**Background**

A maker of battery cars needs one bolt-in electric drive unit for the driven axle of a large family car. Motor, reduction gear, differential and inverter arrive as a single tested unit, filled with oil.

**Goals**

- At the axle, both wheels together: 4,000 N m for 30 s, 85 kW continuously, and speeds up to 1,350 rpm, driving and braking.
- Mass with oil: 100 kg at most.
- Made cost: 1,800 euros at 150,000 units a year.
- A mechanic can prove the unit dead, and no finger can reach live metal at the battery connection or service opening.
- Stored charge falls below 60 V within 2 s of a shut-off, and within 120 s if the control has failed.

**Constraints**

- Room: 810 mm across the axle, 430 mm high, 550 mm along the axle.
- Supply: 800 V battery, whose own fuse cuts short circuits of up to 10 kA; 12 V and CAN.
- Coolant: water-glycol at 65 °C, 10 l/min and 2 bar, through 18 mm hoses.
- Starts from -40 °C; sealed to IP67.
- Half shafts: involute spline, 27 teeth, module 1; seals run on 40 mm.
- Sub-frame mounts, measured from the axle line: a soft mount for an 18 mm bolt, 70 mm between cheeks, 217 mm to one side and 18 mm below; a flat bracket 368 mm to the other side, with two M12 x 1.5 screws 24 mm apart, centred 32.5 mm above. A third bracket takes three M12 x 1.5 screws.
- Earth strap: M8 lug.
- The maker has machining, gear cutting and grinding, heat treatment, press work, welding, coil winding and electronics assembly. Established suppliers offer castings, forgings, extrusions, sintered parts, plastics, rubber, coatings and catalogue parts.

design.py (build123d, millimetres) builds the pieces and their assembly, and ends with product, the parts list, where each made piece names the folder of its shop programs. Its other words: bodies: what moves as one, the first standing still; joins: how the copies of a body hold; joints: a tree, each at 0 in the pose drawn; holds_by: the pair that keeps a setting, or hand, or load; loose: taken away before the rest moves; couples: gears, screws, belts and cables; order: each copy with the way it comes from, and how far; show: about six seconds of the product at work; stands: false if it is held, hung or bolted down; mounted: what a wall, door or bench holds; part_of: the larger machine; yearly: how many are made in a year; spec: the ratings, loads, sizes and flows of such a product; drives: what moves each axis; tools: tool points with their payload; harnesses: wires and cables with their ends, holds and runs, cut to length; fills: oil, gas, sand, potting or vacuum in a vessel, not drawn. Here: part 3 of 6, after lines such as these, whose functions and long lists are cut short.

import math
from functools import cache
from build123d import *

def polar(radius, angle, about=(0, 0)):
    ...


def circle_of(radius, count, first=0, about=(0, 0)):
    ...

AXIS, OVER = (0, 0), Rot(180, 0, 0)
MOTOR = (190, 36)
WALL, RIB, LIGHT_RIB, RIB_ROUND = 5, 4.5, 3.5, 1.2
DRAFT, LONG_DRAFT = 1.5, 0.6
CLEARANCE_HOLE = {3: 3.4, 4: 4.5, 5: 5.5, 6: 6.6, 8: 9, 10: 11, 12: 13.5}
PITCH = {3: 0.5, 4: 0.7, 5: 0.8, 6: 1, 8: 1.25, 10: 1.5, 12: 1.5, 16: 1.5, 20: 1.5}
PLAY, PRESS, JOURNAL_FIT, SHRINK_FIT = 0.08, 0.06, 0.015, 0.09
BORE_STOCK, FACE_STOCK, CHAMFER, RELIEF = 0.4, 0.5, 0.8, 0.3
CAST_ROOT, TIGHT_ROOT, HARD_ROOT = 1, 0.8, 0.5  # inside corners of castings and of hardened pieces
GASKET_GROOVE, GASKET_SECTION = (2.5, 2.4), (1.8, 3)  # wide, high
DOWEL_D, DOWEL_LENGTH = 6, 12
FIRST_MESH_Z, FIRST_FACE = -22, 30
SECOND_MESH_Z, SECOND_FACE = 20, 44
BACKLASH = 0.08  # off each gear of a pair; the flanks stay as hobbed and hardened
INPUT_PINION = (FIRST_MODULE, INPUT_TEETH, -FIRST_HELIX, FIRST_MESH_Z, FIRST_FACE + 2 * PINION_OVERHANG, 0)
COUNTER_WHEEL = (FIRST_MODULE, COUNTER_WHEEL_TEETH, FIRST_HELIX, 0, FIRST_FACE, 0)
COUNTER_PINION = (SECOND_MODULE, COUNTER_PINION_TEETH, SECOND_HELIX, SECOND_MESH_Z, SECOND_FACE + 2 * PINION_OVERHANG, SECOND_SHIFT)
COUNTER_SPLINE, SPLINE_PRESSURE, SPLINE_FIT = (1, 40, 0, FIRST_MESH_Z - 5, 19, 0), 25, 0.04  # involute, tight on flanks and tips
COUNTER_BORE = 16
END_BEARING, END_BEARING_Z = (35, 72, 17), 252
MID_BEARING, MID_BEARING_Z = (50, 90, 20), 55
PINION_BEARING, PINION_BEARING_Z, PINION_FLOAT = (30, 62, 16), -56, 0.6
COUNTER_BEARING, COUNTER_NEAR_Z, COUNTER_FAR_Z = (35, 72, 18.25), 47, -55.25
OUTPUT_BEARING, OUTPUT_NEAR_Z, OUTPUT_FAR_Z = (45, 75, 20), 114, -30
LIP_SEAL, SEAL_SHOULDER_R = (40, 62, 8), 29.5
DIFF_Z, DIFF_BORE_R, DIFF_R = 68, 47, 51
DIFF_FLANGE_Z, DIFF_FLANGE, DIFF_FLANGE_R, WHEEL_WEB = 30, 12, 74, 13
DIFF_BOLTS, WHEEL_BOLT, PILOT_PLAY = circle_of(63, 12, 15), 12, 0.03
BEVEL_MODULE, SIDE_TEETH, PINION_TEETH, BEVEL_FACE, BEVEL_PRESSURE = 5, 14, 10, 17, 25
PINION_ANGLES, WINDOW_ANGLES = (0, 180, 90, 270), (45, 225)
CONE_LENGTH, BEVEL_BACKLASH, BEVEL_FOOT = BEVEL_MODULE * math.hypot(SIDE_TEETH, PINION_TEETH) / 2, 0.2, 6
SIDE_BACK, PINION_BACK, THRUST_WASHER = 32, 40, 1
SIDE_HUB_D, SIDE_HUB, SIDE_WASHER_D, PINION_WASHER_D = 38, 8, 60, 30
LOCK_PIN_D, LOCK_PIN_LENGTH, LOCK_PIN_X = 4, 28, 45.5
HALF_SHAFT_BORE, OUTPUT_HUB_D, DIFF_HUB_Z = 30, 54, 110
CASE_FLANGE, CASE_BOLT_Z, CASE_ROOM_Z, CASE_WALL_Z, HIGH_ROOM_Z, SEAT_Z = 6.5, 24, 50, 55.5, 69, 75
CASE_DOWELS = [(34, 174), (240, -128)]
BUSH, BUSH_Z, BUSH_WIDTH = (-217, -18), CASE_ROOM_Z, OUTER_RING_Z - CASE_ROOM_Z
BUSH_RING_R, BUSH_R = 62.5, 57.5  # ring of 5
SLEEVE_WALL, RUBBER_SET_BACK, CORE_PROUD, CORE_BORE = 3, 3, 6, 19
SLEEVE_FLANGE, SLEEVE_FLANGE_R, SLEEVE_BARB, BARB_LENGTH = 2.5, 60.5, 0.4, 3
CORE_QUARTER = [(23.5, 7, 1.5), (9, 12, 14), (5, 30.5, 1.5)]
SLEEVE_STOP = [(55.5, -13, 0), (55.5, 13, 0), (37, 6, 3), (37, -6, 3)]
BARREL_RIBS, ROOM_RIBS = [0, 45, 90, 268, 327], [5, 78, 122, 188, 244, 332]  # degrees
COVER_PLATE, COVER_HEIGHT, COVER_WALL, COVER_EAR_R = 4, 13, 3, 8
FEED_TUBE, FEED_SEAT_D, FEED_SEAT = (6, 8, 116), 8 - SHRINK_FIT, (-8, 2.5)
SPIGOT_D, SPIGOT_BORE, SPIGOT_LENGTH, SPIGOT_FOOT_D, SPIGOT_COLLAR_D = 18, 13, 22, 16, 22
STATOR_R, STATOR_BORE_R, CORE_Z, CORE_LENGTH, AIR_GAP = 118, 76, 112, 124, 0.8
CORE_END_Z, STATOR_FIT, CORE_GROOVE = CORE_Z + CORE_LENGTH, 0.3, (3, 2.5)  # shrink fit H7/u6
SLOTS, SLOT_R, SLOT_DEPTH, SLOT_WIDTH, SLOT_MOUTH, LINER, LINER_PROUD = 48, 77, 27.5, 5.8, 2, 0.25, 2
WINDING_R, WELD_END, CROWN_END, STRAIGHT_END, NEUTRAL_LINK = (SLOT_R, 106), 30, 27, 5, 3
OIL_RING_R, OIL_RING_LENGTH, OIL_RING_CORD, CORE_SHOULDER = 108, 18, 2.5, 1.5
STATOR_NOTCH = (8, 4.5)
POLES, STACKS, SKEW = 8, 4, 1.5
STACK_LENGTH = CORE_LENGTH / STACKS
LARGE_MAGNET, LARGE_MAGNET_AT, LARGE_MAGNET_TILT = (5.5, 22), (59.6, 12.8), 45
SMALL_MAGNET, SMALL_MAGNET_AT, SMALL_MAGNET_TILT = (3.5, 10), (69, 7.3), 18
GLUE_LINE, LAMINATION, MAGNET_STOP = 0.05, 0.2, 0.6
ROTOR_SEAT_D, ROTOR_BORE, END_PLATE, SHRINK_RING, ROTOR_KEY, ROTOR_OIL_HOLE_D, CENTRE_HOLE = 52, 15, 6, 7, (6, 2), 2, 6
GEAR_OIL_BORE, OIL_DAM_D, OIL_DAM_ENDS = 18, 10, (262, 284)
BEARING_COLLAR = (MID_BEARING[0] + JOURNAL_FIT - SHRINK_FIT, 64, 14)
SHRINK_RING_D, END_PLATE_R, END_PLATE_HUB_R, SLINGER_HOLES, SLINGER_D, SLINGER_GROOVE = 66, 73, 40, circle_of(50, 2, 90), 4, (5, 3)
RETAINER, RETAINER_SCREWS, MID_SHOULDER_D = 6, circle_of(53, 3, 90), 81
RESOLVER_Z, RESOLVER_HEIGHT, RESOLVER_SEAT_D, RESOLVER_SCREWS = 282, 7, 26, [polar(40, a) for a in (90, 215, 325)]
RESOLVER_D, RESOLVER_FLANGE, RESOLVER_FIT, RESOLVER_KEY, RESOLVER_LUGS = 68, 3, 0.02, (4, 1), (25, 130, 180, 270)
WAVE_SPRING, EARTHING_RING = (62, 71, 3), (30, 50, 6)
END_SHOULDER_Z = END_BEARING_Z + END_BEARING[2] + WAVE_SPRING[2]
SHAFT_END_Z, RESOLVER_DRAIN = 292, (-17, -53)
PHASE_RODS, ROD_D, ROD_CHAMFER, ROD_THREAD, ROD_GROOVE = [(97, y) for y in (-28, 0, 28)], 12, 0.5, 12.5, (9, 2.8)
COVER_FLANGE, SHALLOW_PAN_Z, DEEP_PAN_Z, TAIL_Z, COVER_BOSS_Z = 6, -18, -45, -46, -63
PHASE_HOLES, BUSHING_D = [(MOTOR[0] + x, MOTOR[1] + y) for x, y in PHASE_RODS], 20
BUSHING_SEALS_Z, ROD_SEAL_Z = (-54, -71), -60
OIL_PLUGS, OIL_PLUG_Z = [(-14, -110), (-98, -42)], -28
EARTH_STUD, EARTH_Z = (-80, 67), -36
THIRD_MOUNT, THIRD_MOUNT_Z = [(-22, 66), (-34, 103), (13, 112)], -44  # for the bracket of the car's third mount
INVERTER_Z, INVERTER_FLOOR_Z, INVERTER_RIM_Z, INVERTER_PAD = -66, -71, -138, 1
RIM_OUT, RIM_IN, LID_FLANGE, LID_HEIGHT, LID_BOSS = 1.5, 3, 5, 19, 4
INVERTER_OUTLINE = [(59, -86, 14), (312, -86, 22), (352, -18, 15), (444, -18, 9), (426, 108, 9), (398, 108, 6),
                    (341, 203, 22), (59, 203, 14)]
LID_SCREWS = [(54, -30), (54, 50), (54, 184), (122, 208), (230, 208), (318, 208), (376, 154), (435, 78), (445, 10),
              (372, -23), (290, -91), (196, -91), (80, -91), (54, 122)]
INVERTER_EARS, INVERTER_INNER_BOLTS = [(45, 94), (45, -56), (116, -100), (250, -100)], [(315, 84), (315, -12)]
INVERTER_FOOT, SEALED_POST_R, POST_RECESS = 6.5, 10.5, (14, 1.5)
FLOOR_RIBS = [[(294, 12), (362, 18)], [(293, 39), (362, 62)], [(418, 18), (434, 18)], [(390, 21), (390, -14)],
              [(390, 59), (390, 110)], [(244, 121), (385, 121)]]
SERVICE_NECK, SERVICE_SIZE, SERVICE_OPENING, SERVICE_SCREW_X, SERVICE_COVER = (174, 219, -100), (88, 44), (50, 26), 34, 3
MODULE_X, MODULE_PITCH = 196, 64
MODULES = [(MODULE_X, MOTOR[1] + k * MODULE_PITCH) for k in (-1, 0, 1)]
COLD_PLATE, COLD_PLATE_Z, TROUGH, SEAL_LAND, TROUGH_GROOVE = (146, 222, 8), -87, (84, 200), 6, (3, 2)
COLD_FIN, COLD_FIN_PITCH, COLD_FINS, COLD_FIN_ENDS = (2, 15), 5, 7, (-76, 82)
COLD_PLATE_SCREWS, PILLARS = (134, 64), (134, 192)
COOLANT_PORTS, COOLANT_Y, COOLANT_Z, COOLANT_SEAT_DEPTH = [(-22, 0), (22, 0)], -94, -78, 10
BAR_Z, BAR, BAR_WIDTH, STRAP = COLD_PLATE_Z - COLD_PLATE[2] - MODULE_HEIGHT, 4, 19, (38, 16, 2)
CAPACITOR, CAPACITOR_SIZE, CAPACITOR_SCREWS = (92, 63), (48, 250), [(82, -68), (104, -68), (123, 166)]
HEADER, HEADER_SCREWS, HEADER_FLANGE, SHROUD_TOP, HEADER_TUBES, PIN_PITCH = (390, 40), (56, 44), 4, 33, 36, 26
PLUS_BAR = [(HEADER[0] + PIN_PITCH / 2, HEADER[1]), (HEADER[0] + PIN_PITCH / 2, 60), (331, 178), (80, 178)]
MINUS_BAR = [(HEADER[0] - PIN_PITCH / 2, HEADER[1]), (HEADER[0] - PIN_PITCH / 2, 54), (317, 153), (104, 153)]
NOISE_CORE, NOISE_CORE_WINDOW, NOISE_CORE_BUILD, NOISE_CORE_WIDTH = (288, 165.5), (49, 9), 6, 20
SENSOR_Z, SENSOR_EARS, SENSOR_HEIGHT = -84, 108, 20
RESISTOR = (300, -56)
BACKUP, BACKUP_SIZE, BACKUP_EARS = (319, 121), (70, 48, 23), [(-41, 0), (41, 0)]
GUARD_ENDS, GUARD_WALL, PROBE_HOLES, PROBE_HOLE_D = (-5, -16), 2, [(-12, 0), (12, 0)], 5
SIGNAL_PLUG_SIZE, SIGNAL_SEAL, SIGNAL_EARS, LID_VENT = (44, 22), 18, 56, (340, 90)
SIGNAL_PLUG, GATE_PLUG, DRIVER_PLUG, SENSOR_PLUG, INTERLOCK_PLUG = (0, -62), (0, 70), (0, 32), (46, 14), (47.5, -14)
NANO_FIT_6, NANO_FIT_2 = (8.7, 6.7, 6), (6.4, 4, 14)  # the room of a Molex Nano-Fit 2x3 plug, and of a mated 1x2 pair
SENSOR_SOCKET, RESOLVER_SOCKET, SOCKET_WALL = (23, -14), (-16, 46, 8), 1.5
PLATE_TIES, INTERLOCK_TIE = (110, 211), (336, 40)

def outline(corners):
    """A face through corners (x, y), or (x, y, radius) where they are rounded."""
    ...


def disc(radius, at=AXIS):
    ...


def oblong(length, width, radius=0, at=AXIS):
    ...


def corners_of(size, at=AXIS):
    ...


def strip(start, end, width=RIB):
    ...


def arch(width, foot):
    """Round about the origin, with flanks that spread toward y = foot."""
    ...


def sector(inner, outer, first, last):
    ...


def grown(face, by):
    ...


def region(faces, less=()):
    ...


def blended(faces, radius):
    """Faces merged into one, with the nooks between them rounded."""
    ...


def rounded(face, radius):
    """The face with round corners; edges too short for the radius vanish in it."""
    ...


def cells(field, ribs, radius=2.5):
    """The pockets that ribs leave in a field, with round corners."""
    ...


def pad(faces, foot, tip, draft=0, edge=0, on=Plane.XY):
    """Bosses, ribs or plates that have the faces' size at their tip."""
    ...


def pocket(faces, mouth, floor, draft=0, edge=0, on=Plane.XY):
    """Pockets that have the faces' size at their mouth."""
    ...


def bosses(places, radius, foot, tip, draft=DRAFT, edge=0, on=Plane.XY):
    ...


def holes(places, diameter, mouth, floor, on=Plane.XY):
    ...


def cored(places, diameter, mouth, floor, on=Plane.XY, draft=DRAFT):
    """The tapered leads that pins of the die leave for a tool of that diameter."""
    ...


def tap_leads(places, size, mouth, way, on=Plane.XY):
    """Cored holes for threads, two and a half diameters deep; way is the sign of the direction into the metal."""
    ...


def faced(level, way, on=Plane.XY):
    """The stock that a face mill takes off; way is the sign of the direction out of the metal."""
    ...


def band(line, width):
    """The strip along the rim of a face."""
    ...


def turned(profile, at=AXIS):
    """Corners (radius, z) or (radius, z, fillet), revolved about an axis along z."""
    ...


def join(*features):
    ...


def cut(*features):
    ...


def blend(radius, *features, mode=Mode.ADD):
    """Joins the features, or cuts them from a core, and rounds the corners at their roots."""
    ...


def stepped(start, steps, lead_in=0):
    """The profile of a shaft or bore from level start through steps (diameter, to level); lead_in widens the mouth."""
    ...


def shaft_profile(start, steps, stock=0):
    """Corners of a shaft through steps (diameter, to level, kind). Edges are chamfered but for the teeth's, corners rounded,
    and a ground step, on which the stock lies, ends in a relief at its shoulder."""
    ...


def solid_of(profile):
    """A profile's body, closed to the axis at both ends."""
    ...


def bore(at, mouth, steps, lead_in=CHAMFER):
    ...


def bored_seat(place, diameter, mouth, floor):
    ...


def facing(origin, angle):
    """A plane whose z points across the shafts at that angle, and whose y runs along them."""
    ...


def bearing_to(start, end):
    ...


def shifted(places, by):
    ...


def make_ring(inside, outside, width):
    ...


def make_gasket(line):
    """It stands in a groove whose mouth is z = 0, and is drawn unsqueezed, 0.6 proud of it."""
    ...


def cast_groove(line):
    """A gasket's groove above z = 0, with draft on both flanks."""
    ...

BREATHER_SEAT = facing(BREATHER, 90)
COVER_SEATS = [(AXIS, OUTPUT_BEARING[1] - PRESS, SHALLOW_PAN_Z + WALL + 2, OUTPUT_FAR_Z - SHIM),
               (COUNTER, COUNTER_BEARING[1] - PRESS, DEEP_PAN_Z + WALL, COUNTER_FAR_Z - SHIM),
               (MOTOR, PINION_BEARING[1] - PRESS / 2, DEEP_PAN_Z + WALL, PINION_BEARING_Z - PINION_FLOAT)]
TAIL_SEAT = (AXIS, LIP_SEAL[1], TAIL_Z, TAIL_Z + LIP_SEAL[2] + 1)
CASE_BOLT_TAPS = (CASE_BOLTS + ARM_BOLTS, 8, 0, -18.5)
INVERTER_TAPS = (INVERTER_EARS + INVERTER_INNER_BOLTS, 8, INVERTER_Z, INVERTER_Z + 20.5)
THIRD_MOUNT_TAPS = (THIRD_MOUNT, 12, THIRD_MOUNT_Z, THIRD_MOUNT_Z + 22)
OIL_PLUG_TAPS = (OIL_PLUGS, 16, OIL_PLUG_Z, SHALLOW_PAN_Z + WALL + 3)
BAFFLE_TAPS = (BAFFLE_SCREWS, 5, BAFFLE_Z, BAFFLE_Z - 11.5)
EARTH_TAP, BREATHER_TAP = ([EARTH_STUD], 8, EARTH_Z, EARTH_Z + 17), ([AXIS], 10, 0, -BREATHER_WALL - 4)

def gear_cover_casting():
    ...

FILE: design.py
@cache
def make_gear_cover():
    with BuildPart() as cover:
        add(gear_cover_casting(), clean=False)
        cut(
            # Joint, posts, and the faces of the seal's boss, the plugs, the mount, the earth stud and the breather
            faced(0, 1), faced(INVERTER_Z, -1),
            holes([AXIS], 74, TAIL_Z - 1, TAIL_Z),
            holes(OIL_PLUGS, 25, OIL_PLUG_Z - 1, OIL_PLUG_Z),
            holes(THIRD_MOUNT, 25, THIRD_MOUNT_Z - 1, THIRD_MOUNT_Z),
            holes([EARTH_STUD], 18, EARTH_Z - 1, EARTH_Z),
            holes([AXIS], 18, 2, 0, on=BREATHER_SEAT),
            # Seats, dowels and threads
            [bored_seat(*seat) for seat in (*COVER_SEATS, TAIL_SEAT)],
            holes([AXIS], 2 * SEAL_SHOULDER_R, OUTPUT_FAR_Z, TAIL_Z),
            [bore(hole, COVER_BOSS_Z, [(BUSHING_D, DEEP_PAN_Z + WALL + 1)]) for hole in PHASE_HOLES],
            holes(CASE_DOWELS, DOWEL_D, 0, -COVER_FLANGE),
            holes(*CASE_BOLT_TAPS), holes(*INVERTER_TAPS), holes(*OIL_PLUG_TAPS), holes(*BAFFLE_TAPS), holes(*EARTH_TAP),
            holes(*THIRD_MOUNT_TAPS), holes(*BREATHER_TAP, on=BREATHER_SEAT),
        )
    return cover.part


# ======== Inverter housing

SERVICE_SEAT = facing(SERVICE_NECK, 90)
SERVICE_SCREWS = [(-SERVICE_SCREW_X, 0), (SERVICE_SCREW_X, 0)]
COOLANT_SEAT = facing((MODULE_X, COOLANT_Y, COOLANT_Z), -90)
SENSOR_SCREWS = [(PHASE_HOLES[1][0], PHASE_HOLES[1][1] + side * SENSOR_EARS / 2) for side in (-1, 1)]
BACKUP_SCREWS = shifted(BACKUP_EARS, BACKUP)
COLD_PLATE_POSTS = corners_of(COLD_PLATE_SCREWS, MODULES[1]) + corners_of(PILLARS, MODULES[1])
HEADER_PINS = shifted([MINUS_BAR[0], PLUS_BAR[0]], (-HEADER[0], -HEADER[1]))
EAR_PLANES = [Plane((*ear, 0), (1, 0, 0) if ear[0] < INVERTER_OUTLINE[0][0] else (0, 1, 0)) for ear in INVERTER_EARS]  # x to the wall
LID_TAPS = (LID_SCREWS, 5, INVERTER_RIM_Z, INVERTER_RIM_Z + 12.5)
COLD_PLATE_TAPS = (COLD_PLATE_POSTS, 5, COLD_PLATE_Z, COLD_PLATE_Z + 12)
CAPACITOR_TAPS = (CAPACITOR_SCREWS, 5, SENSOR_Z, SENSOR_Z + 11)
SENSOR_TAPS = ([*SENSOR_SCREWS, *BACKUP_SCREWS, RESISTOR, INTERLOCK_TIE], 4, SENSOR_Z, SENSOR_Z + 10)
HEADER_TAPS = (corners_of(HEADER_SCREWS, HEADER), 5, INVERTER_Z, INVERTER_Z - 13.5)
SERVICE_TAPS = (SERVICE_SCREWS, 5, 0, -12)
VENT_TAP = ([LID_VENT], 12, -LID_HEIGHT - LID_BOSS, 2 * COVER_WALL - LID_HEIGHT)
BUSHING_SEAT_Z = INVERTER_Z - 11


def under_lid(place):
    """Where a place of the boards lies in the inverter."""
    return MODULES[1][0] + place[0], MODULES[1][1] - place[1]


def inverter_line(grow):
    return grown(outline(INVERTER_OUTLINE), grow)


def lid_seal_line():
    return inverter_line((RIM_OUT - RIM_IN) / 2)


def trough_seal_line():
    return grown(oblong(*TROUGH, 6), SEAL_LAND / 2)


def service_seal_line():
    return grown(oblong(*SERVICE_OPENING, 6), SEAL_LAND / 2)


def header_seal_line():
    return strip(*HEADER_PINS, 31)


def header_flange():
    return oblong(HEADER_SCREWS[0] + 16, HEADER_SCREWS[1] + 16, 8)


def ear_room():
    """What lies between the flanks of an ear's pad on the wall."""
    return pad(oblong(36, 30, 0, (-3, 0)), INVERTER_RIM_Z - FACE_STOCK, INVERTER_Z + FACE_STOCK, 1)[0]


def inverter_ear():
    """A foot between two gussets, on a pad of the wall."""
    top, foot_z, rim_z = INVERTER_Z + FACE_STOCK, INVERTER_Z - INVERTER_FOOT, INVERTER_RIM_Z - FACE_STOCK
    gusset = Plane.XZ * outline([(-11, top), (-11, foot_z), (-2, foot_z), (14, foot_z - 34), (20, foot_z - 34), (20, top)])
    wall_pad = Plane.XZ * outline([(10.8, top), (12, rim_z), (20, rim_z), (20, top)])
    with BuildPart() as ear:
        join(pocket(outline([(-10.5, -13.5, 10), (19, -13.5), (19, 13.5), (-10.5, 13.5, 10)]), top, rim_z, 1))
        extrude(gusset, 15, both=True, mode=Mode.INTERSECT)
        cut(pad(oblong(30, 19.8, 2), rim_z, foot_z, 1, TIGHT_ROOT))
        join(extrude(wall_pad, 20, both=True, mode=Mode.PRIVATE) & ear_room())
    return ear.part


def bushing_seats():
    return blended([disc(BUSHING_D / 2 + 4.5, hole) for hole in PHASE_HOLES], 3)


def inverter_room():
    """The core of the housing, round the coolant trough, posts and ribs."""
    root_z, seat_z = INVERTER_FLOOR_Z + 1, COLD_PLATE_Z - FACE_STOCK
    cradles = [oblong(NOISE_CORE_WIDTH, 4, 1.5, (NOISE_CORE[0], NOISE_CORE[1] + y)) for y in (-14, 14)]
    core_z = BAR_Z - BAR / 2 + NOISE_CORE_WINDOW[1] / 2 + NOISE_CORE_BUILD
    ducts, collars = ([arch(width, root_z - COOLANT_Z).translate(port) for port in COOLANT_PORTS] for width in (17, 21))
    with BuildPart() as room:
        join(pocket(inverter_line(-RIM_IN), INVERTER_RIM_Z - FACE_STOCK, INVERTER_FLOOR_Z, 1, 2))
        blend(
            CAST_ROOT,
            pad(grown(oblong(*TROUGH, 6, MODULES[1]), SEAL_LAND), root_z, seat_z, DRAFT),
            bosses(COLD_PLATE_POSTS, 5, root_z, seat_z),
            pad(bushing_seats(), root_z, BUSHING_SEAT_Z, 3),
            bosses(INVERTER_INNER_BOLTS, 9.5, root_z, INVERTER_Z - INVERTER_FOOT, 5),
            bosses([*CAPACITOR_SCREWS, *SENSOR_SCREWS, *BACKUP_SCREWS, INTERLOCK_TIE], 5, root_z, SENSOR_Z),
            bosses(corners_of(HEADER_SCREWS, HEADER), 5, root_z, INVERTER_Z - 19, DRAFT, 2),
            pad(oblong(14, 21, 3, (RESISTOR[0], RESISTOR[1] + 5.5)), root_z, SENSOR_Z, DRAFT),
            pad(cradles, root_z, core_z, DRAFT),
            mode=Mode.SUBTRACT,
        )
        blend(CAST_ROOT, pad([strip(*rib, 3) for rib in FLOOR_RIBS], root_z, INVERTER_FLOOR_Z - 4.5, 3, 1),
              pad(ducts, -10, -27, on=COOLANT_SEAT), mode=Mode.SUBTRACT)
        blend(CAST_ROOT, pad(collars, -10, -15, on=COOLANT_SEAT), mode=Mode.SUBTRACT)
    return room.part

@cache
def inverter_housing_casting():
    """The coolant runs out along one side of the trough's middle wall, and back along the other."""
    rim_z, pad_z, back_z = INVERTER_RIM_Z - FACE_STOCK, INVERTER_Z + FACE_STOCK, INVERTER_Z - INVERTER_PAD
    floor_z, seat_z = INVERTER_FLOOR_Z, COLD_PLATE_Z - FACE_STOCK
    middle_wall = strip((MODULE_X, COOLANT_Y), (MODULE_X, MOTOR[1] + COLD_FIN_ENDS[1]), 4)
    neck = blended([grown(service_seal_line(), SEAL_LAND / 2), *(disc(5, screw) for screw in SERVICE_SCREWS)], 3)
    at_header, ear, inside = Plane((*HEADER, 0)), inverter_ear(), inverter_line(-RIM_IN).outer_wire()
    lugs = [strip(screw, tuple(inside.closest_points(screw)[0])[:2], 10) for screw in LID_SCREWS]
    with BuildPart() as casting:
        join(pocket(inverter_line(RIM_OUT), rim_z, back_z, 1, 4))
        blend(2, pad(lugs, rim_z, INVERTER_RIM_Z + 17, DRAFT, 2))
        blend(
            CAST_ROOT,
            pad(neck, -18, FACE_STOCK, DRAFT, on=SERVICE_SEAT),
            bosses(COOLANT_PORTS, 10.5, -13, 0, 1, on=COOLANT_SEAT),
            # Pads that are faced
            pad([bushing_seats(), *(disc(SEALED_POST_R, bolt) for bolt in INVERTER_INNER_BOLTS)], floor_z, pad_z, 5),
            pad(header_flange(), floor_z, pad_z, 5, on=at_header),
        )
        join([plane * ear for plane in EAR_PLANES])
        cut(
            inverter_room(),
            pocket(cells([oblong(*TROUGH, 0, MODULES[1])], [middle_wall], 6), seat_z, floor_z, DRAFT, CAST_ROOT),
            pocket(oblong(20, TROUGH[1] - 1, 0, MODULES[1]), seat_z, COLD_PLATE_Z + 0.8),
            pocket(oblong(10, 10, 2, (RESISTOR[0], RESISTOR[1] + 8.5)), back_z, SENSOR_Z + 4, 3, 1),
            pocket([disc(4, post) for post in COLD_PLATE_POSTS], back_z, back_z - 2.5, 20, CAST_ROOT),
            pocket(strip(*HEADER_PINS, 24), pad_z, floor_z, 3, on=at_header),
            pocket(oblong(*SERVICE_OPENING, 6), FACE_STOCK, -22, DRAFT, on=SERVICE_SEAT),
            # Cored holes
            coolant_cores(),
            cored(PHASE_HOLES, BUSHING_D, pad_z, BUSHING_SEAT_Z),
            bosses(INVERTER_EARS + INVERTER_INNER_BOLTS, CLEARANCE_HOLE[8] / 2, INVERTER_Z - INVERTER_FOOT, pad_z, 3),
            tap_leads(LID_SCREWS, 5, INVERTER_RIM_Z, 1),
            tap_leads(COLD_PLATE_POSTS, 5, COLD_PLATE_Z, 1),
            tap_leads(CAPACITOR_SCREWS, 5, SENSOR_Z, 1),
            tap_leads(SENSOR_TAPS[0], 4, SENSOR_Z, 1),
            tap_leads(corners_of(HEADER_SCREWS, HEADER), 5, INVERTER_Z, -1),
            tap_leads(SERVICE_SCREWS, 5, 0, -1, on=SERVICE_SEAT),
        )
    return casting.part


def coolant_cores():
    seat_r, depth = SPIGOT_FOOT_D / 2 - BORE_STOCK, COOLANT_SEAT_DEPTH
    core = [(0, 0), (seat_r, 0), (seat_r - 0.3, -depth), (5.6, -depth), (5, -32), (0, -32)]
    return [COOLANT_SEAT * turned(core, port) for port in COOLANT_PORTS]


@cache
def make_inverter_housing():
    with BuildPart() as housing:
        add(inverter_housing_casting(), clean=False)
        cut(
            # Rim, pads, and the seats of cold plate and service cover
            faced(INVERTER_RIM_Z, -1), faced(INVERTER_Z, 1),
            pocket(oblong(*COLD_PLATE[:2], 0, MODULES[1]), COLD_PLATE_Z - 1, COLD_PLATE_Z),
            pocket(oblong(*SERVICE_SIZE), 1, 0, on=SERVICE_SEAT),
            # Bores, threads and grooves
            [bore(hole, INVERTER_Z, [(BUSHING_D, SENSOR_Z)]) for hole in PHASE_HOLES],
            holes(*LID_TAPS), holes(*COLD_PLATE_TAPS), holes(*CAPACITOR_TAPS), holes(*SENSOR_TAPS), holes(*HEADER_TAPS),
            holes(*SERVICE_TAPS, on=SERVICE_SEAT),
            holes(INVERTER_INNER_BOLTS, POST_RECESS[0], INVERTER_Z, INVERTER_Z - POST_RECESS[1]),
            pocket(band(trough_seal_line().translate(MODULES[1]), TROUGH_GROOVE[0]), COLD_PLATE_Z, COLD_PLATE_Z + TROUGH_GROOVE[1]),
            pocket(band(service_seal_line(), GASKET_GROOVE[0]), 0, -GASKET_GROOVE[1], on=SERVICE_SEAT),
            holes(COOLANT_PORTS, SPIGOT_FOOT_D, 0, -COOLANT_SEAT_DEPTH - 0.5, on=COOLANT_SEAT),
        )
    return housing.part


def connector_seat():
    return oblong(*SIGNAL_PLUG_SIZE, 6, under_lid(SIGNAL_PLUG))


@cache
def inverter_lid_casting():
    """Drawn from its joint face, z = 0, downward. It comes off only once the car's signal plug is pulled, which opens the interlock loop."""
    top, roof = -LID_HEIGHT - LID_BOSS, COVER_WALL - LID_HEIGHT
    flange = blended([inverter_line(RIM_OUT + 0.5), *(disc(6, screw) for screw in LID_SCREWS)], 6)
    ribs = [strip((x, -62), (x, 180), 2.5) for x in (100, 150, 242, 292)]
    ribs += [strip((80, y), (x, y), 2.5) for y, x in ((-20, 322), (45, 410), (140, 350))]
    with BuildSketch() as grid:
        add(ribs)
        arcs = grid.edges().filter_by(GeomType.CIRCLE)
        fillet([corner for corner in grid.vertices() if not any(corner in arc.vertices() for arc in arcs)], 3)
    with BuildPart() as casting:
        join(pad(flange, 0, -LID_FLANGE, 3, 1))
        blend(CAST_ROOT, pad(inverter_line(-2.5), -1, -LID_HEIGHT, 5, 5))
        blend(
            CAST_ROOT,
            bosses([LID_VENT], 10.5, roof - 1, top, 5),
            pad(grid.face(), roof - 2, -LID_HEIGHT - 3, 5, 1),
            pad(grown(connector_seat(), 3.5), roof - 1, top, 5, 1),
        )
        cut(pocket(inverter_line(-4), 0, roof, 5, 2), cast_groove(lid_seal_line()).mirror(Plane.XY))
        blend(CAST_ROOT, pad(grown(connector_seat(), 3), roof - 1, roof + 4, 5))
        cut(
            pocket(grown(connector_seat(), -BORE_STOCK), roof + 4, top, 2),
            pocket(grown(connector_seat(), 1), roof + 4, roof + 1, 30),  # lead-in for the seal
            bosses(LID_SCREWS, CLEARANCE_HOLE[5] / 2, 0, -LID_FLANGE, 3),
            cored([LID_VENT], 12 - PITCH[12], roof + 1, top),
        )
    return casting.part


@cache
def make_inverter_lid():
    with BuildPart() as lid:
        add(inverter_lid_casting())
        cut(pocket(connector_seat(), 0, -LID_HEIGHT - LID_BOSS), holes([LID_VENT], 12, 0, -LID_HEIGHT - LID_BOSS))
    return lid.part


def make_lid_gasket():
    return make_gasket(lid_seal_line())


@cache
def make_service_cover():
    with BuildPart() as cover:
        join(pad(oblong(*SERVICE_SIZE, 10), 0, SERVICE_COVER))
        cut(holes(SERVICE_SCREWS, CLEARANCE_HOLE[5], 0, SERVICE_COVER))
    return cover.part


@cache
def make_finger_guard():
    """Bonded into the neck under the service cover. Probes reach both DC bars through its holes, to prove them dead; a finger can't."""
    mouth, floor = GUARD_ENDS
    neck = grown(oblong(*SERVICE_OPENING, 6), (mouth - FACE_STOCK) * math.tan(math.radians(DRAFT)) - 2 * GLUE_LINE)
    with BuildPart() as guard:
        join(pocket(neck, mouth, floor, DRAFT, 1))
        cut(pocket(grown(neck, -GUARD_WALL), mouth, floor + GUARD_WALL, DRAFT, 1), holes(PROBE_HOLES, PROBE_HOLE_D, mouth, floor))
    return guard.part


def make_service_gasket():
    return make_gasket(service_seal_line())


# ======== Mount bush

def bush_core_outline():
    right = [*((x, -y, r) for x, y, r in CORE_QUARTER[::-1]), *CORE_QUARTER]
    return outline([*right, *((-x, -y, r) for x, y, r in right)])


def sleeve_room(start, end):
    """Between two levels of the sleeve; it is narrowest in the middle, where the cores of the mould meet."""
    stops = [outline(SLEEVE_STOP).rotate(Axis.Z, angle) for angle in (0, 180)]
    room = region([disc(BUSH_R - SLEEVE_WALL)], stops)[0]
    return [*pad(room, start, BUSH_WIDTH / 2, LONG_DRAFT), *pad(room, end, BUSH_WIDTH / 2, LONG_DRAFT)]


@cache
def make_bush_core():
    hollows = [outline([(-4.5, 14, 1), (4.5, 14, 1), (0, 29, 1)]), outline([(13.5, -6, 1), (21.5, 0, 1.5), (13.5, 6, 1)])]
    with BuildPart() as core:
        with BuildSketch():
            add(bush_core_outline())
            Circle(CORE_BORE / 2, mode=Mode.SUBTRACT)
            with PolarLocations(0, 2):
                add(hollows, mode=Mode.SUBTRACT)
        extrude(amount=BUSH_WIDTH + 2 * CORE_PROUD)
    return core.part


def sleeve_hollows():
    hollow = outline([(53.5, -10, 1.5), (55, 0, 40), (53.5, 10, 1.5), (40, 4.5, 1.5), (40, -4.5, 1.5)])
    return pocket([hollow, hollow.rotate(Axis.Z, 180)], -SLEEVE_FLANGE, BUSH_WIDTH - 2.5, LONG_DRAFT, TIGHT_ROOT)


@cache
def make_bush_sleeve():
    """Pressed in from the far side up to its flange, when the barb snaps into the recess of the ring."""
    seat_r, barb_r, barb_z = BUSH_R + SHRINK_FIT / 2, BUSH_R + SLEEVE_BARB, BUSH_WIDTH - BARB_LENGTH + 0.1
    with BuildPart() as sleeve:
        join(solid_of([(SLEEVE_FLANGE_R, -SLEEVE_FLANGE), (SLEEVE_FLANGE_R, 0), (seat_r, 0), (seat_r, barb_z), (barb_r, barb_z),
                       (barb_r, barb_z + 0.5), (BUSH_R - 0.7, BUSH_WIDTH)]))
        cut(sleeve_room(-SLEEVE_FLANGE, BUSH_WIDTH), sleeve_hollows())
    return sleeve.part


def bush_slits():
    """In front of the stops, they leave the rubber soft until the drive's torque closes them."""
    return [strip((x, -15), (x, 15), 4) for x in (-30.5, 30.5)]


@cache
def make_bush_rubber():
    ends, middle = (RUBBER_SET_BACK, BUSH_WIDTH - RUBBER_SET_BACK), BUSH_WIDTH / 2
    voids = [rounded(sector(37, 49, angle - 38, angle + 38), 5) for angle in (90, 270)]
    with BuildPart() as rubber:
        join(sleeve_room(*ends))
        cut(
            pocket(bush_core_outline(), *ends),
            *(pad(bush_slits(), end, middle, LONG_DRAFT) for end in ends),
            pocket(voids, ends[0], middle - 2, 3),
            pocket(voids, ends[1], middle + 2, 3),
        )
    return rubber.part


# ======== Stator

@cache
def make_stator_core(stock=0):
    """Dropped into the heated housing, set by its notches; the fit still carries twice the peak torque at 120 C.
    stock: on its outside, for grinding."""
    with BuildPart() as core:
        with BuildSketch():
            Circle(STATOR_R + STATOR_FIT / 2 + stock)
            Circle(STATOR_BORE_R, mode=Mode.SUBTRACT)
            with PolarLocations(SLOT_R + SLOT_DEPTH / 2, SLOTS, 180 / SLOTS):
                Rectangle(SLOT_DEPTH, SLOT_WIDTH, mode=Mode.SUBTRACT)
            with PolarLocations(STATOR_BORE_R + 1, SLOTS, 180 / SLOTS):
                Rectangle(4, SLOT_MOUTH, mode=Mode.SUBTRACT)
            with PolarLocations(STATOR_R, SLOTS // 2, 360 / SLOTS):  # oil grooves
                SlotOverall(2 * CORE_GROOVE[1], CORE_GROOVE[0], mode=Mode.SUBTRACT)
            with PolarLocations(STATOR_R, 4):
                RectangleRounded(2 * STATOR_NOTCH[1], STATOR_NOTCH[0], 0.4, mode=Mode.SUBTRACT)
        extrude(amount=CORE_LENGTH)
    return core.part


@cache
def make_slot_liner():
    """A seamless sleeve, so that no lap shortens the creepage to the core."""
    with BuildPart() as liner:
        with BuildSketch():
            RectangleRounded(SLOT_DEPTH, SLOT_WIDTH, 2 * LINER)
            RectangleRounded(SLOT_DEPTH - 2 * LINER, SLOT_WIDTH - 2 * LINER, LINER, mode=Mode.SUBTRACT)
        extrude(amount=CORE_LENGTH + 2 * LINER_PROUD)
    return liner.part


@cache
def make_winding():
    inner, outer = WINDING_R
    heads = [(-STRAIGHT_END, -WELD_END), (CORE_LENGTH + STRAIGHT_END, CORE_LENGTH + CROWN_END)]
    with BuildPart() as winding:
        with BuildSketch(Plane.XY.offset(-STRAIGHT_END - 2)):
            with PolarLocations(SLOT_R + SLOT_DEPTH / 2, SLOTS, 180 / SLOTS):
                RectangleRounded(SLOT_DEPTH - 2 * LINER, SLOT_WIDTH - 2 * LINER, LINER)
        extrude(amount=CORE_LENGTH + 2 * STRAIGHT_END + 4)
        join([turned([(inner, root), (outer, root), (outer, tip, 1.5), (inner, tip, 1.5)]) for root, tip in heads])
    return winding.part


@cache
def make_neutral_link():
    with BuildPart() as link:
        join(pad(rounded(sector(WINDING_R[0] + 2, WINDING_R[1] - 2, 28, 68), 3), 0, NEUTRAL_LINK))
    return link.part


ROD_LENGTH = CORE_Z - WELD_END - BAR_Z
ROD_GROOVE_ENDS = [ROD_SEAL_Z - BAR_Z + side * ROD_GROOVE[1] / 2 for side in (-1, 1)]


@cache
def make_phase_rod():
    """Welded to a phase's ends; it passes the gear room and takes a phase bar's screw in its tip."""
    steps = [(ROD_D, ROD_GROOVE_ENDS[0]), (ROD_GROOVE[0], ROD_GROOVE_ENDS[1]), (ROD_D, ROD_LENGTH)]
    with BuildPart() as rod:
        join(turned(stepped(0, steps, -ROD_CHAMFER)))
        cut(holes([AXIS], 6, 0, ROD_THREAD))
    return rod.part


OIL_RING_LIP = OIL_RING_LENGTH - 2
OIL_RING_STEP = OIL_RING_LIP - 1.4 * OIL_RING_CORD


@cache
def make_oil_ring(seat_radius):
    """Stands on the core's face and dams the oil from its grooves, which leaves through the notches as jets.
    An O-ring lies in the groove between its rim and its lip."""
    rim_r, neck_r, step, top = seat_radius - 0.25, seat_radius - 0.8 * OIL_RING_CORD, OIL_RING_STEP, OIL_RING_LENGTH
    with BuildPart() as ring:
        join(turned([(OIL_RING_R, 0), (OIL_RING_R + 2, 0), (OIL_RING_R + 2.3, step - 2, 0.8), (rim_r - 0.05, step - 2), (rim_r, step),
                     (neck_r, step), (neck_r, OIL_RING_LIP), (rim_r, OIL_RING_LIP), (rim_r - 0.05, top), (neck_r - 2, top),
                     (neck_r - 2.1, step, 0.5), (OIL_RING_R + 0.35, step, 1.5)]))
        cut(pocket([oblong(6, 1.6, 0, (OIL_RING_R + 1, 0)).rotate(Axis.Z, a) for a in range(15, 360, 30)], 0, 2, 3))
    return ring.part


@cache
def make_crown_oil_ring():
    """Two lugs straddle one of the housing's stops, and so aim the jets."""
    seat_r = STATOR_R - CORE_SHOULDER
    lugs = [oblong(1.8, 4, 0.5, (seat_r - 3, side * 4.5)).rotate(Axis.Z, ROOM_RIBS[0]) for side in (-1, 1)]
    with BuildPart() as ring:
        join(make_oil_ring(seat_r), pocket(lugs, OIL_RING_LENGTH, OIL_RING_LENGTH + 3, DRAFT))
    return ring.part


def make_weld_end_oil_ring():
    return make_oil_ring(STATOR_R)


# ======== Teeth

def toothed(teeth, flank, root_r=None):
    """The outline of a gear with a tooth on +x; flank lists (radius, half of the tooth's angle) from root to tip.
    The gaps are rounded down to root_r."""
    edges = []
    for k in range(teeth):
        middle = 360 * k / teeth
        rise, fall = ([Vector(*polar(r, middle + side * a)) for r, a in flank] for side in (-1, 1))
        following = polar(flank[0][0], middle + 360 / teeth - flank[0][1])
        edges += [Edge.make_spline(rise), Edge.make_three_point_arc(rise[-1], polar(flank[-1][0], middle), fall[-1]),
                  Edge.make_spline(fall[::-1]),
                  Edge.make_three_point_arc(fall[0], polar(root_r or flank[0][0], middle + 180 / teeth), following)]
    return Face(Wire(edges))


def pitch_radius(module, teeth, helix):
    return module * teeth / 2 / math.cos(math.radians(helix))


def tooth_step(gear, height):
    """The step of a shaft under a gear, at that many modules above the middle of its teeth."""
    module, teeth, helix, middle_z, width, shift = gear
    return 2 * (pitch_radius(module, teeth, helix) + (height + shift) * module), middle_z + width / 2, "teeth"


def involute(gear, foot, pressure_angle=20, backlash=BACKLASH):
    """A flank, from foot modules above the middle of the tooth to its tip."""
    module, teeth, helix, _, _, shift = gear
    pitch_r, slope = pitch_radius(module, teeth, helix), math.tan(math.radians(pressure_angle))
    pressure, flank = math.atan(slope / math.cos(math.radians(helix))), []
    at_base = (math.pi / 2 + 2 * shift * slope) / teeth - backlash / 2 / pitch_r + math.tan(pressure) - pressure
    for height in (foot, -0.7, -0.35, 0.1, 0.55, 1):
        radius = tooth_step(gear, height)[0] / 2
        roll = math.acos(min(1, pitch_r * math.cos(pressure) / radius))
        flank.append((radius, math.degrees(at_base - math.tan(roll) + roll)))
    return flank


def helical(gear):
    """Teeth with round roots, and one on +x at the middle of the width; a positive helix is right-handed."""
    module, teeth, helix, middle_z, width, _ = gear
    twist = math.degrees(width * math.tan(math.radians(helix)) / pitch_radius(module, teeth, helix))
    section = toothed(teeth, involute(gear, -1), tooth_step(gear, -1.25)[0] / 2)
    face = section.rotate(Axis.Z, -twist / 2).translate((0, 0, middle_z - width / 2))
    return Solid.extrude_linear_with_rotation(face, (0, 0, middle_z - width / 2), (0, 0, width), twist)


def bevel_blank(teeth, mate, back):
    """Corners (radius, z) from the toe over the tips and the back cone to the thrust face; the apex is the origin."""
    cone, toe = math.atan2(teeth, mate), CONE_LENGTH - BEVEL_FACE
    corners = [(along * math.sin(cone) + above * math.cos(cone), along * math.cos(cone) - above * math.sin(cone))
               for along, above in ((toe, -3.5), (toe, 4), (CONE_LENGTH, 5), (CONE_LENGTH, -5.5))]
    return [*corners, (corners[-1][0] - 1, back)]


def bevel(teeth, mate, back):
    """Straight bevel teeth with one on +x. Their feet spread, so that they leave the forging die."""
    cone = math.atan2(teeth, mate)
    base = math.asin(math.sin(cone) * math.cos(math.radians(BEVEL_PRESSURE)))

    def unwound(angle):
        angle = max(angle, base)
        return math.acos(math.cos(angle) / math.cos(base)) / math.sin(base) - math.acos(math.tan(base) / math.tan(angle))

    half = math.pi / 2 / teeth - BEVEL_BACKLASH / (BEVEL_MODULE * teeth) + unwound(cone)
    angles = [cone + math.atan(height * BEVEL_MODULE / CONE_LENGTH) for height in (-1, -0.6, -0.25, 0.1, 0.45, 0.8)]
    flank = [(math.tan(a), math.degrees(half - unwound(a)) + (a == angles[0]) * BEVEL_FOOT / teeth) for a in angles]
    sections = [toothed(teeth, [(z * slope, width) for slope, width in flank]).translate((0, 0, z)) for z in (8, back + 1)]
    return Solid.make_loft([section.outer_wire() for section in sections], ruled=True) & solid_of(bevel_blank(teeth, mate, back))


def meshed(turn, teeth, at, mate_teeth, mate_at):
    """The turn at which a gear stands in mesh with one that stands at turn."""
    line = bearing_to(at, mate_at)
    return line + 180 + (180 - (turn - line) * teeth) / mate_teeth


# ======== Rotor

OIL_STEP_Z, ROTOR_OIL_HOLES = CORE_Z - 8, [(0, CORE_Z - 1.5), (0, CORE_END_Z + 1.5)]
ROTOR_KEYWAY, ROTOR_KEYWAY_FLOOR = [(0, END_BEARING_Z + 2), (0, CORE_Z - 2)], ROTOR_SEAT_D / 2 - ROTOR_KEY[1] - HARD_ROOT
RESOLVER_KEYWAY, RESOLVER_KEYWAY_FLOOR = [(0, SHAFT_END_Z + 3), (0, RESOLVER_Z)], RESOLVER_SEAT_D / 2 - RESOLVER_KEY[1] - HARD_ROOT
BEARING_COLLAR_Z = MID_BEARING_Z - BEARING_COLLAR[2]


def rotor_shaft_steps(tooth_height):
    collar_z = CORE_Z - END_PLATE
    return [
        (PINION_BEARING[0] + JOURNAL_FIT, PINION_BEARING_Z + PINION_BEARING[2], "ground"),
        tooth_step(INPUT_PINION, tooth_height), (38, BEARING_COLLAR_Z - 1, "turned"),
        (MID_BEARING[0] + JOURNAL_FIT, MID_BEARING_Z + MID_BEARING[2], "ground"), (58, collar_z - 6, "turned"), (64, collar_z, "turned"),
        (ROTOR_SEAT_D + SHRINK_FIT, CORE_END_Z + END_PLATE + SHRINK_RING, "ground"), (43, END_BEARING_Z, "turned"),
        (END_BEARING[0] + JOURNAL_FIT, END_SHOULDER_Z - 2, "ground"), (EARTHING_RING[0], RESOLVER_Z, "ground"),
        (RESOLVER_SEAT_D + RESOLVER_FIT, SHAFT_END_Z, "ground"),
    ]


def rotor_oil_way():
    """As corners (radius, z), with the drills' points."""
    (gear_r, rotor_r, dam_r), (dam_start, dam_end) = (d / 2 for d in (GEAR_OIL_BORE, ROTOR_BORE, OIL_DAM_D)), OIL_DAM_ENDS
    return [(gear_r, PINION_BEARING_Z), (gear_r, OIL_STEP_Z), (rotor_r, OIL_STEP_Z + 0.6 * (gear_r - rotor_r)), (rotor_r, dam_start),
            (dam_r, dam_start + 0.6 * (rotor_r - dam_r)), (dam_r, dam_end - 0.6 * (rotor_r - dam_r)), (rotor_r, dam_end),
            (rotor_r, SHAFT_END_Z - CHAMFER), (rotor_r + CHAMFER, SHAFT_END_Z)]


@cache
def make_rotor_shaft():
    """Hollow, and in one with the input pinion. The spinning oil lies on the wall and runs toward the wider bore: a dam round the
    feed tube keeps it from the resolver, part leaves at the end plates, and the rest spills over the step and out of the far end,
    through the pinion's bearing into the first mesh."""
    with BuildPart() as shaft:
        join(solid_of(shaft_profile(PINION_BEARING_Z, rotor_shaft_steps(-1.3))))
        cut(
            holes(ROTOR_OIL_HOLES, ROTOR_OIL_HOLE_D, 30, -30, on=facing((0, 0, 0), 90)),
            *(pocket(strip(*ROTOR_KEYWAY, ROTOR_KEY[0]), 30, ROTOR_KEYWAY_FLOOR, 0, HARD_ROOT, on=facing((0, 0, 0), a)) for a in (0, 180)),
            pocket(strip(*RESOLVER_KEYWAY, RESOLVER_KEY[0]), 30, RESOLVER_KEYWAY_FLOOR, 0, HARD_ROOT, on=facing((0, 0, 0), 0)),
        )
        join(helical(INPUT_PINION))
        cut(solid_of(rotor_oil_way()))
    return shaft.part


def magnet_places(at, tilt):
    """The two legs of each pole's V; the poles stand off the keys by the skew, so a stack turned over is skewed back."""
    return [Rot(0, 0, SKEW + 360 * pole / POLES) * Pos(at[0], side * at[1]) * Rot(0, 0, -side * tilt)
            for pole in range(POLES) for side in (1, -1)]


LARGE_MAGNETS = magnet_places(LARGE_MAGNET_AT, LARGE_MAGNET_TILT)
SMALL_MAGNETS = magnet_places(SMALL_MAGNET_AT, SMALL_MAGNET_TILT)


@cache
def make_rotor_stack():
    """The round ends of the pockets bar the flux, and run smoothly out of the walls on which the magnets bear."""
    with BuildPart() as stack:
        with BuildSketch():
            Circle(STATOR_BORE_R - AIR_GAP)
            Circle(ROTOR_SEAT_D / 2, mode=Mode.SUBTRACT)
            with PolarLocations(ROTOR_SEAT_D / 2, 2):
                Rectangle(2 * ROTOR_KEY[1], ROTOR_KEY[0] - PLAY)
            for places, (thickness, width) in ((LARGE_MAGNETS, LARGE_MAGNET), (SMALL_MAGNETS, SMALL_MAGNET)):
                deep, long = thickness + 2 * GLUE_LINE, width + 2 * GLUE_LINE
                with Locations(places):
                    Rectangle(deep, long, mode=Mode.SUBTRACT)
                    with Locations((MAGNET_STOP / 2, 0)):
                        SlotCenterToCenter(long, deep - MAGNET_STOP, rotation=90, mode=Mode.SUBTRACT)
        extrude(amount=STACK_LENGTH / 2, both=True)
    return stack.part


@cache
def make_magnet(size):
    with BuildPart() as magnet:
        with BuildSketch():
            Rectangle(*size)
        extrude(amount=STACK_LENGTH / 2 - 0.1, both=True)
    return magnet.part


def make_large_magnet():
    return make_magnet(LARGE_MAGNET)


def make_small_magnet():
    return make_magnet(SMALL_MAGNET)


@cache
def make_end_plate():
    """Its face z = 0 lies on the stacks; the grooves there lead oil from the shaft to the holes that fling it.
    The built rotor is balanced to G2.5 in two planes, by drilling into the rims of these plates."""
    with BuildPart() as plate:
        join(turned([(0, 0), (END_PLATE_R, 0), (END_PLATE_R, END_PLATE - 2), (END_PLATE_HUB_R, END_PLATE), (0, END_PLATE)]))
        cut(
            holes([AXIS], ROTOR_SEAT_D, 0, END_PLATE),
            pocket(strip(*SLINGER_HOLES, SLINGER_GROOVE[0]), 0, SLINGER_GROOVE[1]),
            holes(SLINGER_HOLES, SLINGER_D, 0, END_PLATE),
        )
    return plate.part


def make_shrunk_ring(inside, outside, width):
    """Its face z = 0 bears."""
    with BuildPart() as ring:
        join(turned(stepped(width, [(outside, 0)], -CHAMFER)))
        cut(bore(AXIS, 0, [(inside, width)]))
    return ring.part


def make_shrink_ring():
    return make_shrunk_ring(ROTOR_SEAT_D, SHRINK_RING_D, SHRINK_RING)


def make_bearing_collar():
    """Shrunk on against the mid bearing, it carries the helix's thrust at speeds that would lift a circlip."""
    return make_shrunk_ring(*BEARING_COLLAR)


@cache
def make_bearing_retainer():
    with BuildPart() as retainer:
        join(pad(blended([disc(MID_BEARING[1] / 2 + 7), *(disc(9, screw) for screw in RETAINER_SCREWS)], 6), 0, RETAINER))
        cut(holes([AXIS], MID_SHOULDER_D, 0, RETAINER), holes(RETAINER_SCREWS, 6, 0, RETAINER))
    return retainer.part


@cache
def make_earthing_ring():
    """Its tufts of carbon fibre brush the shaft and keep current out of the bearings."""
    shaft_d, seat_d, width = EARTHING_RING
    with BuildPart() as ring:
        add(make_ring(shaft_d + 5, seat_d + PRESS, width))
        join(pad([oblong(4, 2, 0, (shaft_d / 2 + 2 + PLAY / 2, 0)).rotate(Axis.Z, a) for a in range(0, 360, 30)], 2, width - 2))
    return ring.part


def make_feed_tube():
    return make_ring(*FEED_TUBE)


@cache
def make_resolver_stator():
    """The ends of its windings meet in a socket beside the upper screw."""
    mouth = facing(RESOLVER_SOCKET, 90)
    with BuildPart() as stator:
        join(pad(blended([disc((RESOLVER_D - RESOLVER_FIT) / 2), *(strip(AXIS, screw, 9) for screw in RESOLVER_SCREWS)], 2), 0, RESOLVER_FLANGE),
             bosses([AXIS], 31, 0, RESOLVER_HEIGHT, 0),
             pad([oblong(8, 7, 2, (25, 0)).rotate(Axis.Z, a) for a in range(0, 360, 30)], 0, RESOLVER_HEIGHT + 2.5),
             pad(grown(oblong(*NANO_FIT_6[:2]), SOCKET_WALL), 0, -24, on=mouth))
        cut(holes([AXIS], 39, 0, RESOLVER_HEIGHT), holes(RESOLVER_SCREWS, CLEARANCE_HOLE[4], 0, RESOLVER_FLANGE),
            pocket(oblong(*NANO_FIT_6[:2]), 0, -NANO_FIT_6[2], on=mouth))
    return stator.part


@cache
def make_resolver_rotor():
    with BuildPart() as rotor:
        with BuildSketch():
            RectangleRounded(33, 33, 11)
            Circle(RESOLVER_SEAT_D / 2, mode=Mode.SUBTRACT)
            with Locations((RESOLVER_SEAT_D / 2, 0)):
                Rectangle(2 * RESOLVER_KEY[1], RESOLVER_KEY[0] - RESOLVER_FIT)
        extrude(amount=RESOLVER_HEIGHT)
    return rotor.part


# ======== Reducer and differential

def spline_hole():
    flank = involute(COUNTER_SPLINE, -0.9, SPLINE_PRESSURE, SPLINE_FIT / 2)
    return toothed(COUNTER_SPLINE[1], [(radius - SPLINE_FIT / 2, half) for radius, half in flank])


def countershaft_steps(tooth_height):
    """The spline ends just inside the wheel, so that the far bearing's cone clamps the wheel against the collar."""
    journal_d, (*_, spline_z, spline_length, _) = COUNTER_BEARING[0] + JOURNAL_FIT, COUNTER_SPLINE
    return [
        (journal_d, spline_z - spline_length / 2, "ground"), tooth_step(COUNTER_SPLINE, 1),
        (37, FIRST_MESH_Z + FIRST_FACE / 2, "turned"), (49, SECOND_MESH_Z - COUNTER_PINION[4] / 2, "turned"),
        tooth_step(COUNTER_PINION, tooth_height),
        (44, COUNTER_NEAR_Z, "turned"), (journal_d, COUNTER_NEAR_Z + COUNTER_BEARING[2], "ground"),
    ]

@cache
def make_countershaft():
    _, teeth, _, spline_z, length, _ = COUNTER_SPLINE
    spline = toothed(teeth, involute(COUNTER_SPLINE, -1.25, SPLINE_PRESSURE, 0))
    with BuildPart() as shaft:
        join(solid_of(shaft_profile(COUNTER_FAR_Z, countershaft_steps(-1.3))))
        cut(pocket(region([disc(25)], [spline]), spline_z - length / 2 - 1, spline_z + length / 2 + 1))
        join(helical(COUNTER_PINION))
        cut(holes([AXIS], COUNTER_BORE, COUNTER_FAR_Z, SEAT_Z))
    return shaft.part


def counter_wheel_recess(side):
    """As forged; it runs on through the stock on the wheel's face."""
    return [(32, side * 18), (35, side * 6, 4), (61, side * 6, 4), (64, side * 18)]


@cache
def make_counter_wheel():
    half = FIRST_FACE / 2
    with BuildPart() as wheel:
        join(helical(COUNTER_WHEEL))
        cut(
            [turned(counter_wheel_recess(side)) for side in (1, -1)],
            pocket(spline_hole(), half, -half),
        )
    return wheel.part


SIDE_SEAT, PINION_SEAT = SIDE_BACK + THRUST_WASHER + PLAY, PINION_BACK + THRUST_WASHER + PLAY
WHEEL_FAR_Z, WHEEL_NEAR_Z, WHEEL_WEB_Z = SECOND_MESH_Z - SECOND_FACE / 2, SECOND_MESH_Z + SECOND_FACE / 2, DIFF_FLANGE_Z - WHEEL_WEB
FAR_SHOULDER_Z, DIFF_TOP_Z = OUTPUT_FAR_Z + OUTPUT_BEARING[2], OUTPUT_NEAR_Z + OUTPUT_BEARING[2]
WHEEL_BOSS_R, PILOT_R, PILOT_Z = DIFF_BORE_R - 0.5, DIFF_FLANGE_R + PILOT_PLAY / 2, DIFF_Z - SIDE_SEAT + 0.3
WHEEL_SPOT_FACE, WEB_DRAINS, WEB_DRAIN_D, OIL_WINDOW = 28, circle_of(82, 4), 6, 20
FLANGE_LAND, LAND_RELIEF_Z = (51, 69), DIFF_FLANGE_Z - 0.7
FLANGE_LEAD_IN = [(DIFF_FLANGE_R - 1.2, DIFF_FLANGE_Z), (DIFF_FLANGE_R, PILOT_Z + 0.7)]
WHEEL_BOLT_TAPS = (DIFF_BOLTS, WHEEL_BOLT, DIFF_FLANGE_Z, DIFF_FLANGE_Z + DIFF_FLANGE + 3)
PINION_FLAT, PINION_FLAT_R, PINION_FLAT_Z = 18, 8, DIFF_Z + 22
# The wheel's forged recesses run on through the stock on its faces
WHEEL_RECESSES = [[(30, WHEEL_FAR_Z - 3), (33, WHEEL_WEB_Z - 1, 8), (87, WHEEL_WEB_Z - 1, 6), (91.5, WHEEL_FAR_Z - 3)],
                  [(48, WHEEL_NEAR_Z + 3), (50.5, DIFF_FLANGE_Z + 1, 3), (69.5, DIFF_FLANGE_Z + 1, 3), (72, WHEEL_NEAR_Z + 3)]]
PINION_PLANES, WINDOW_PLANES = ([facing((0, 0, DIFF_Z), angle) for angle in angles] for angles in (PINION_ANGLES, WINDOW_ANGLES))
LOCK_PINS = [polar(LOCK_PIN_X, angle) for angle in PINION_ANGLES if angle != 180]


def output_journal(end_z, shoulder_z, root_z, stock=0):
    """From the end of a hub over the bearing's shoulder to the hub's root."""
    steps = [(OUTPUT_BEARING[0] + JOURNAL_FIT, shoulder_z, "ground"), (OUTPUT_HUB_D, root_z, "turned")]
    return [*shaft_profile(end_z, steps, stock)[:-2], (OUTPUT_HUB_D / 2, root_z, 1)]


def side_gear_seat(seat_z, end_z, stock=0):
    """From the thrust face through the bore for the side gear's hub and the bore for the half shaft."""
    way, hub_r = math.copysign(1, end_z - seat_z), SIDE_HUB_D / 2 - stock
    face_z, floor_z = seat_z - way * stock, seat_z + way * (SIDE_HUB + 1)
    return [(hub_r + CHAMFER + 2 * stock, face_z), (hub_r, seat_z + way * (CHAMFER + stock)), (hub_r, floor_z, HARD_ROOT),
            (HALF_SHAFT_BORE / 2, floor_z), (HALF_SHAFT_BORE / 2, end_z)]
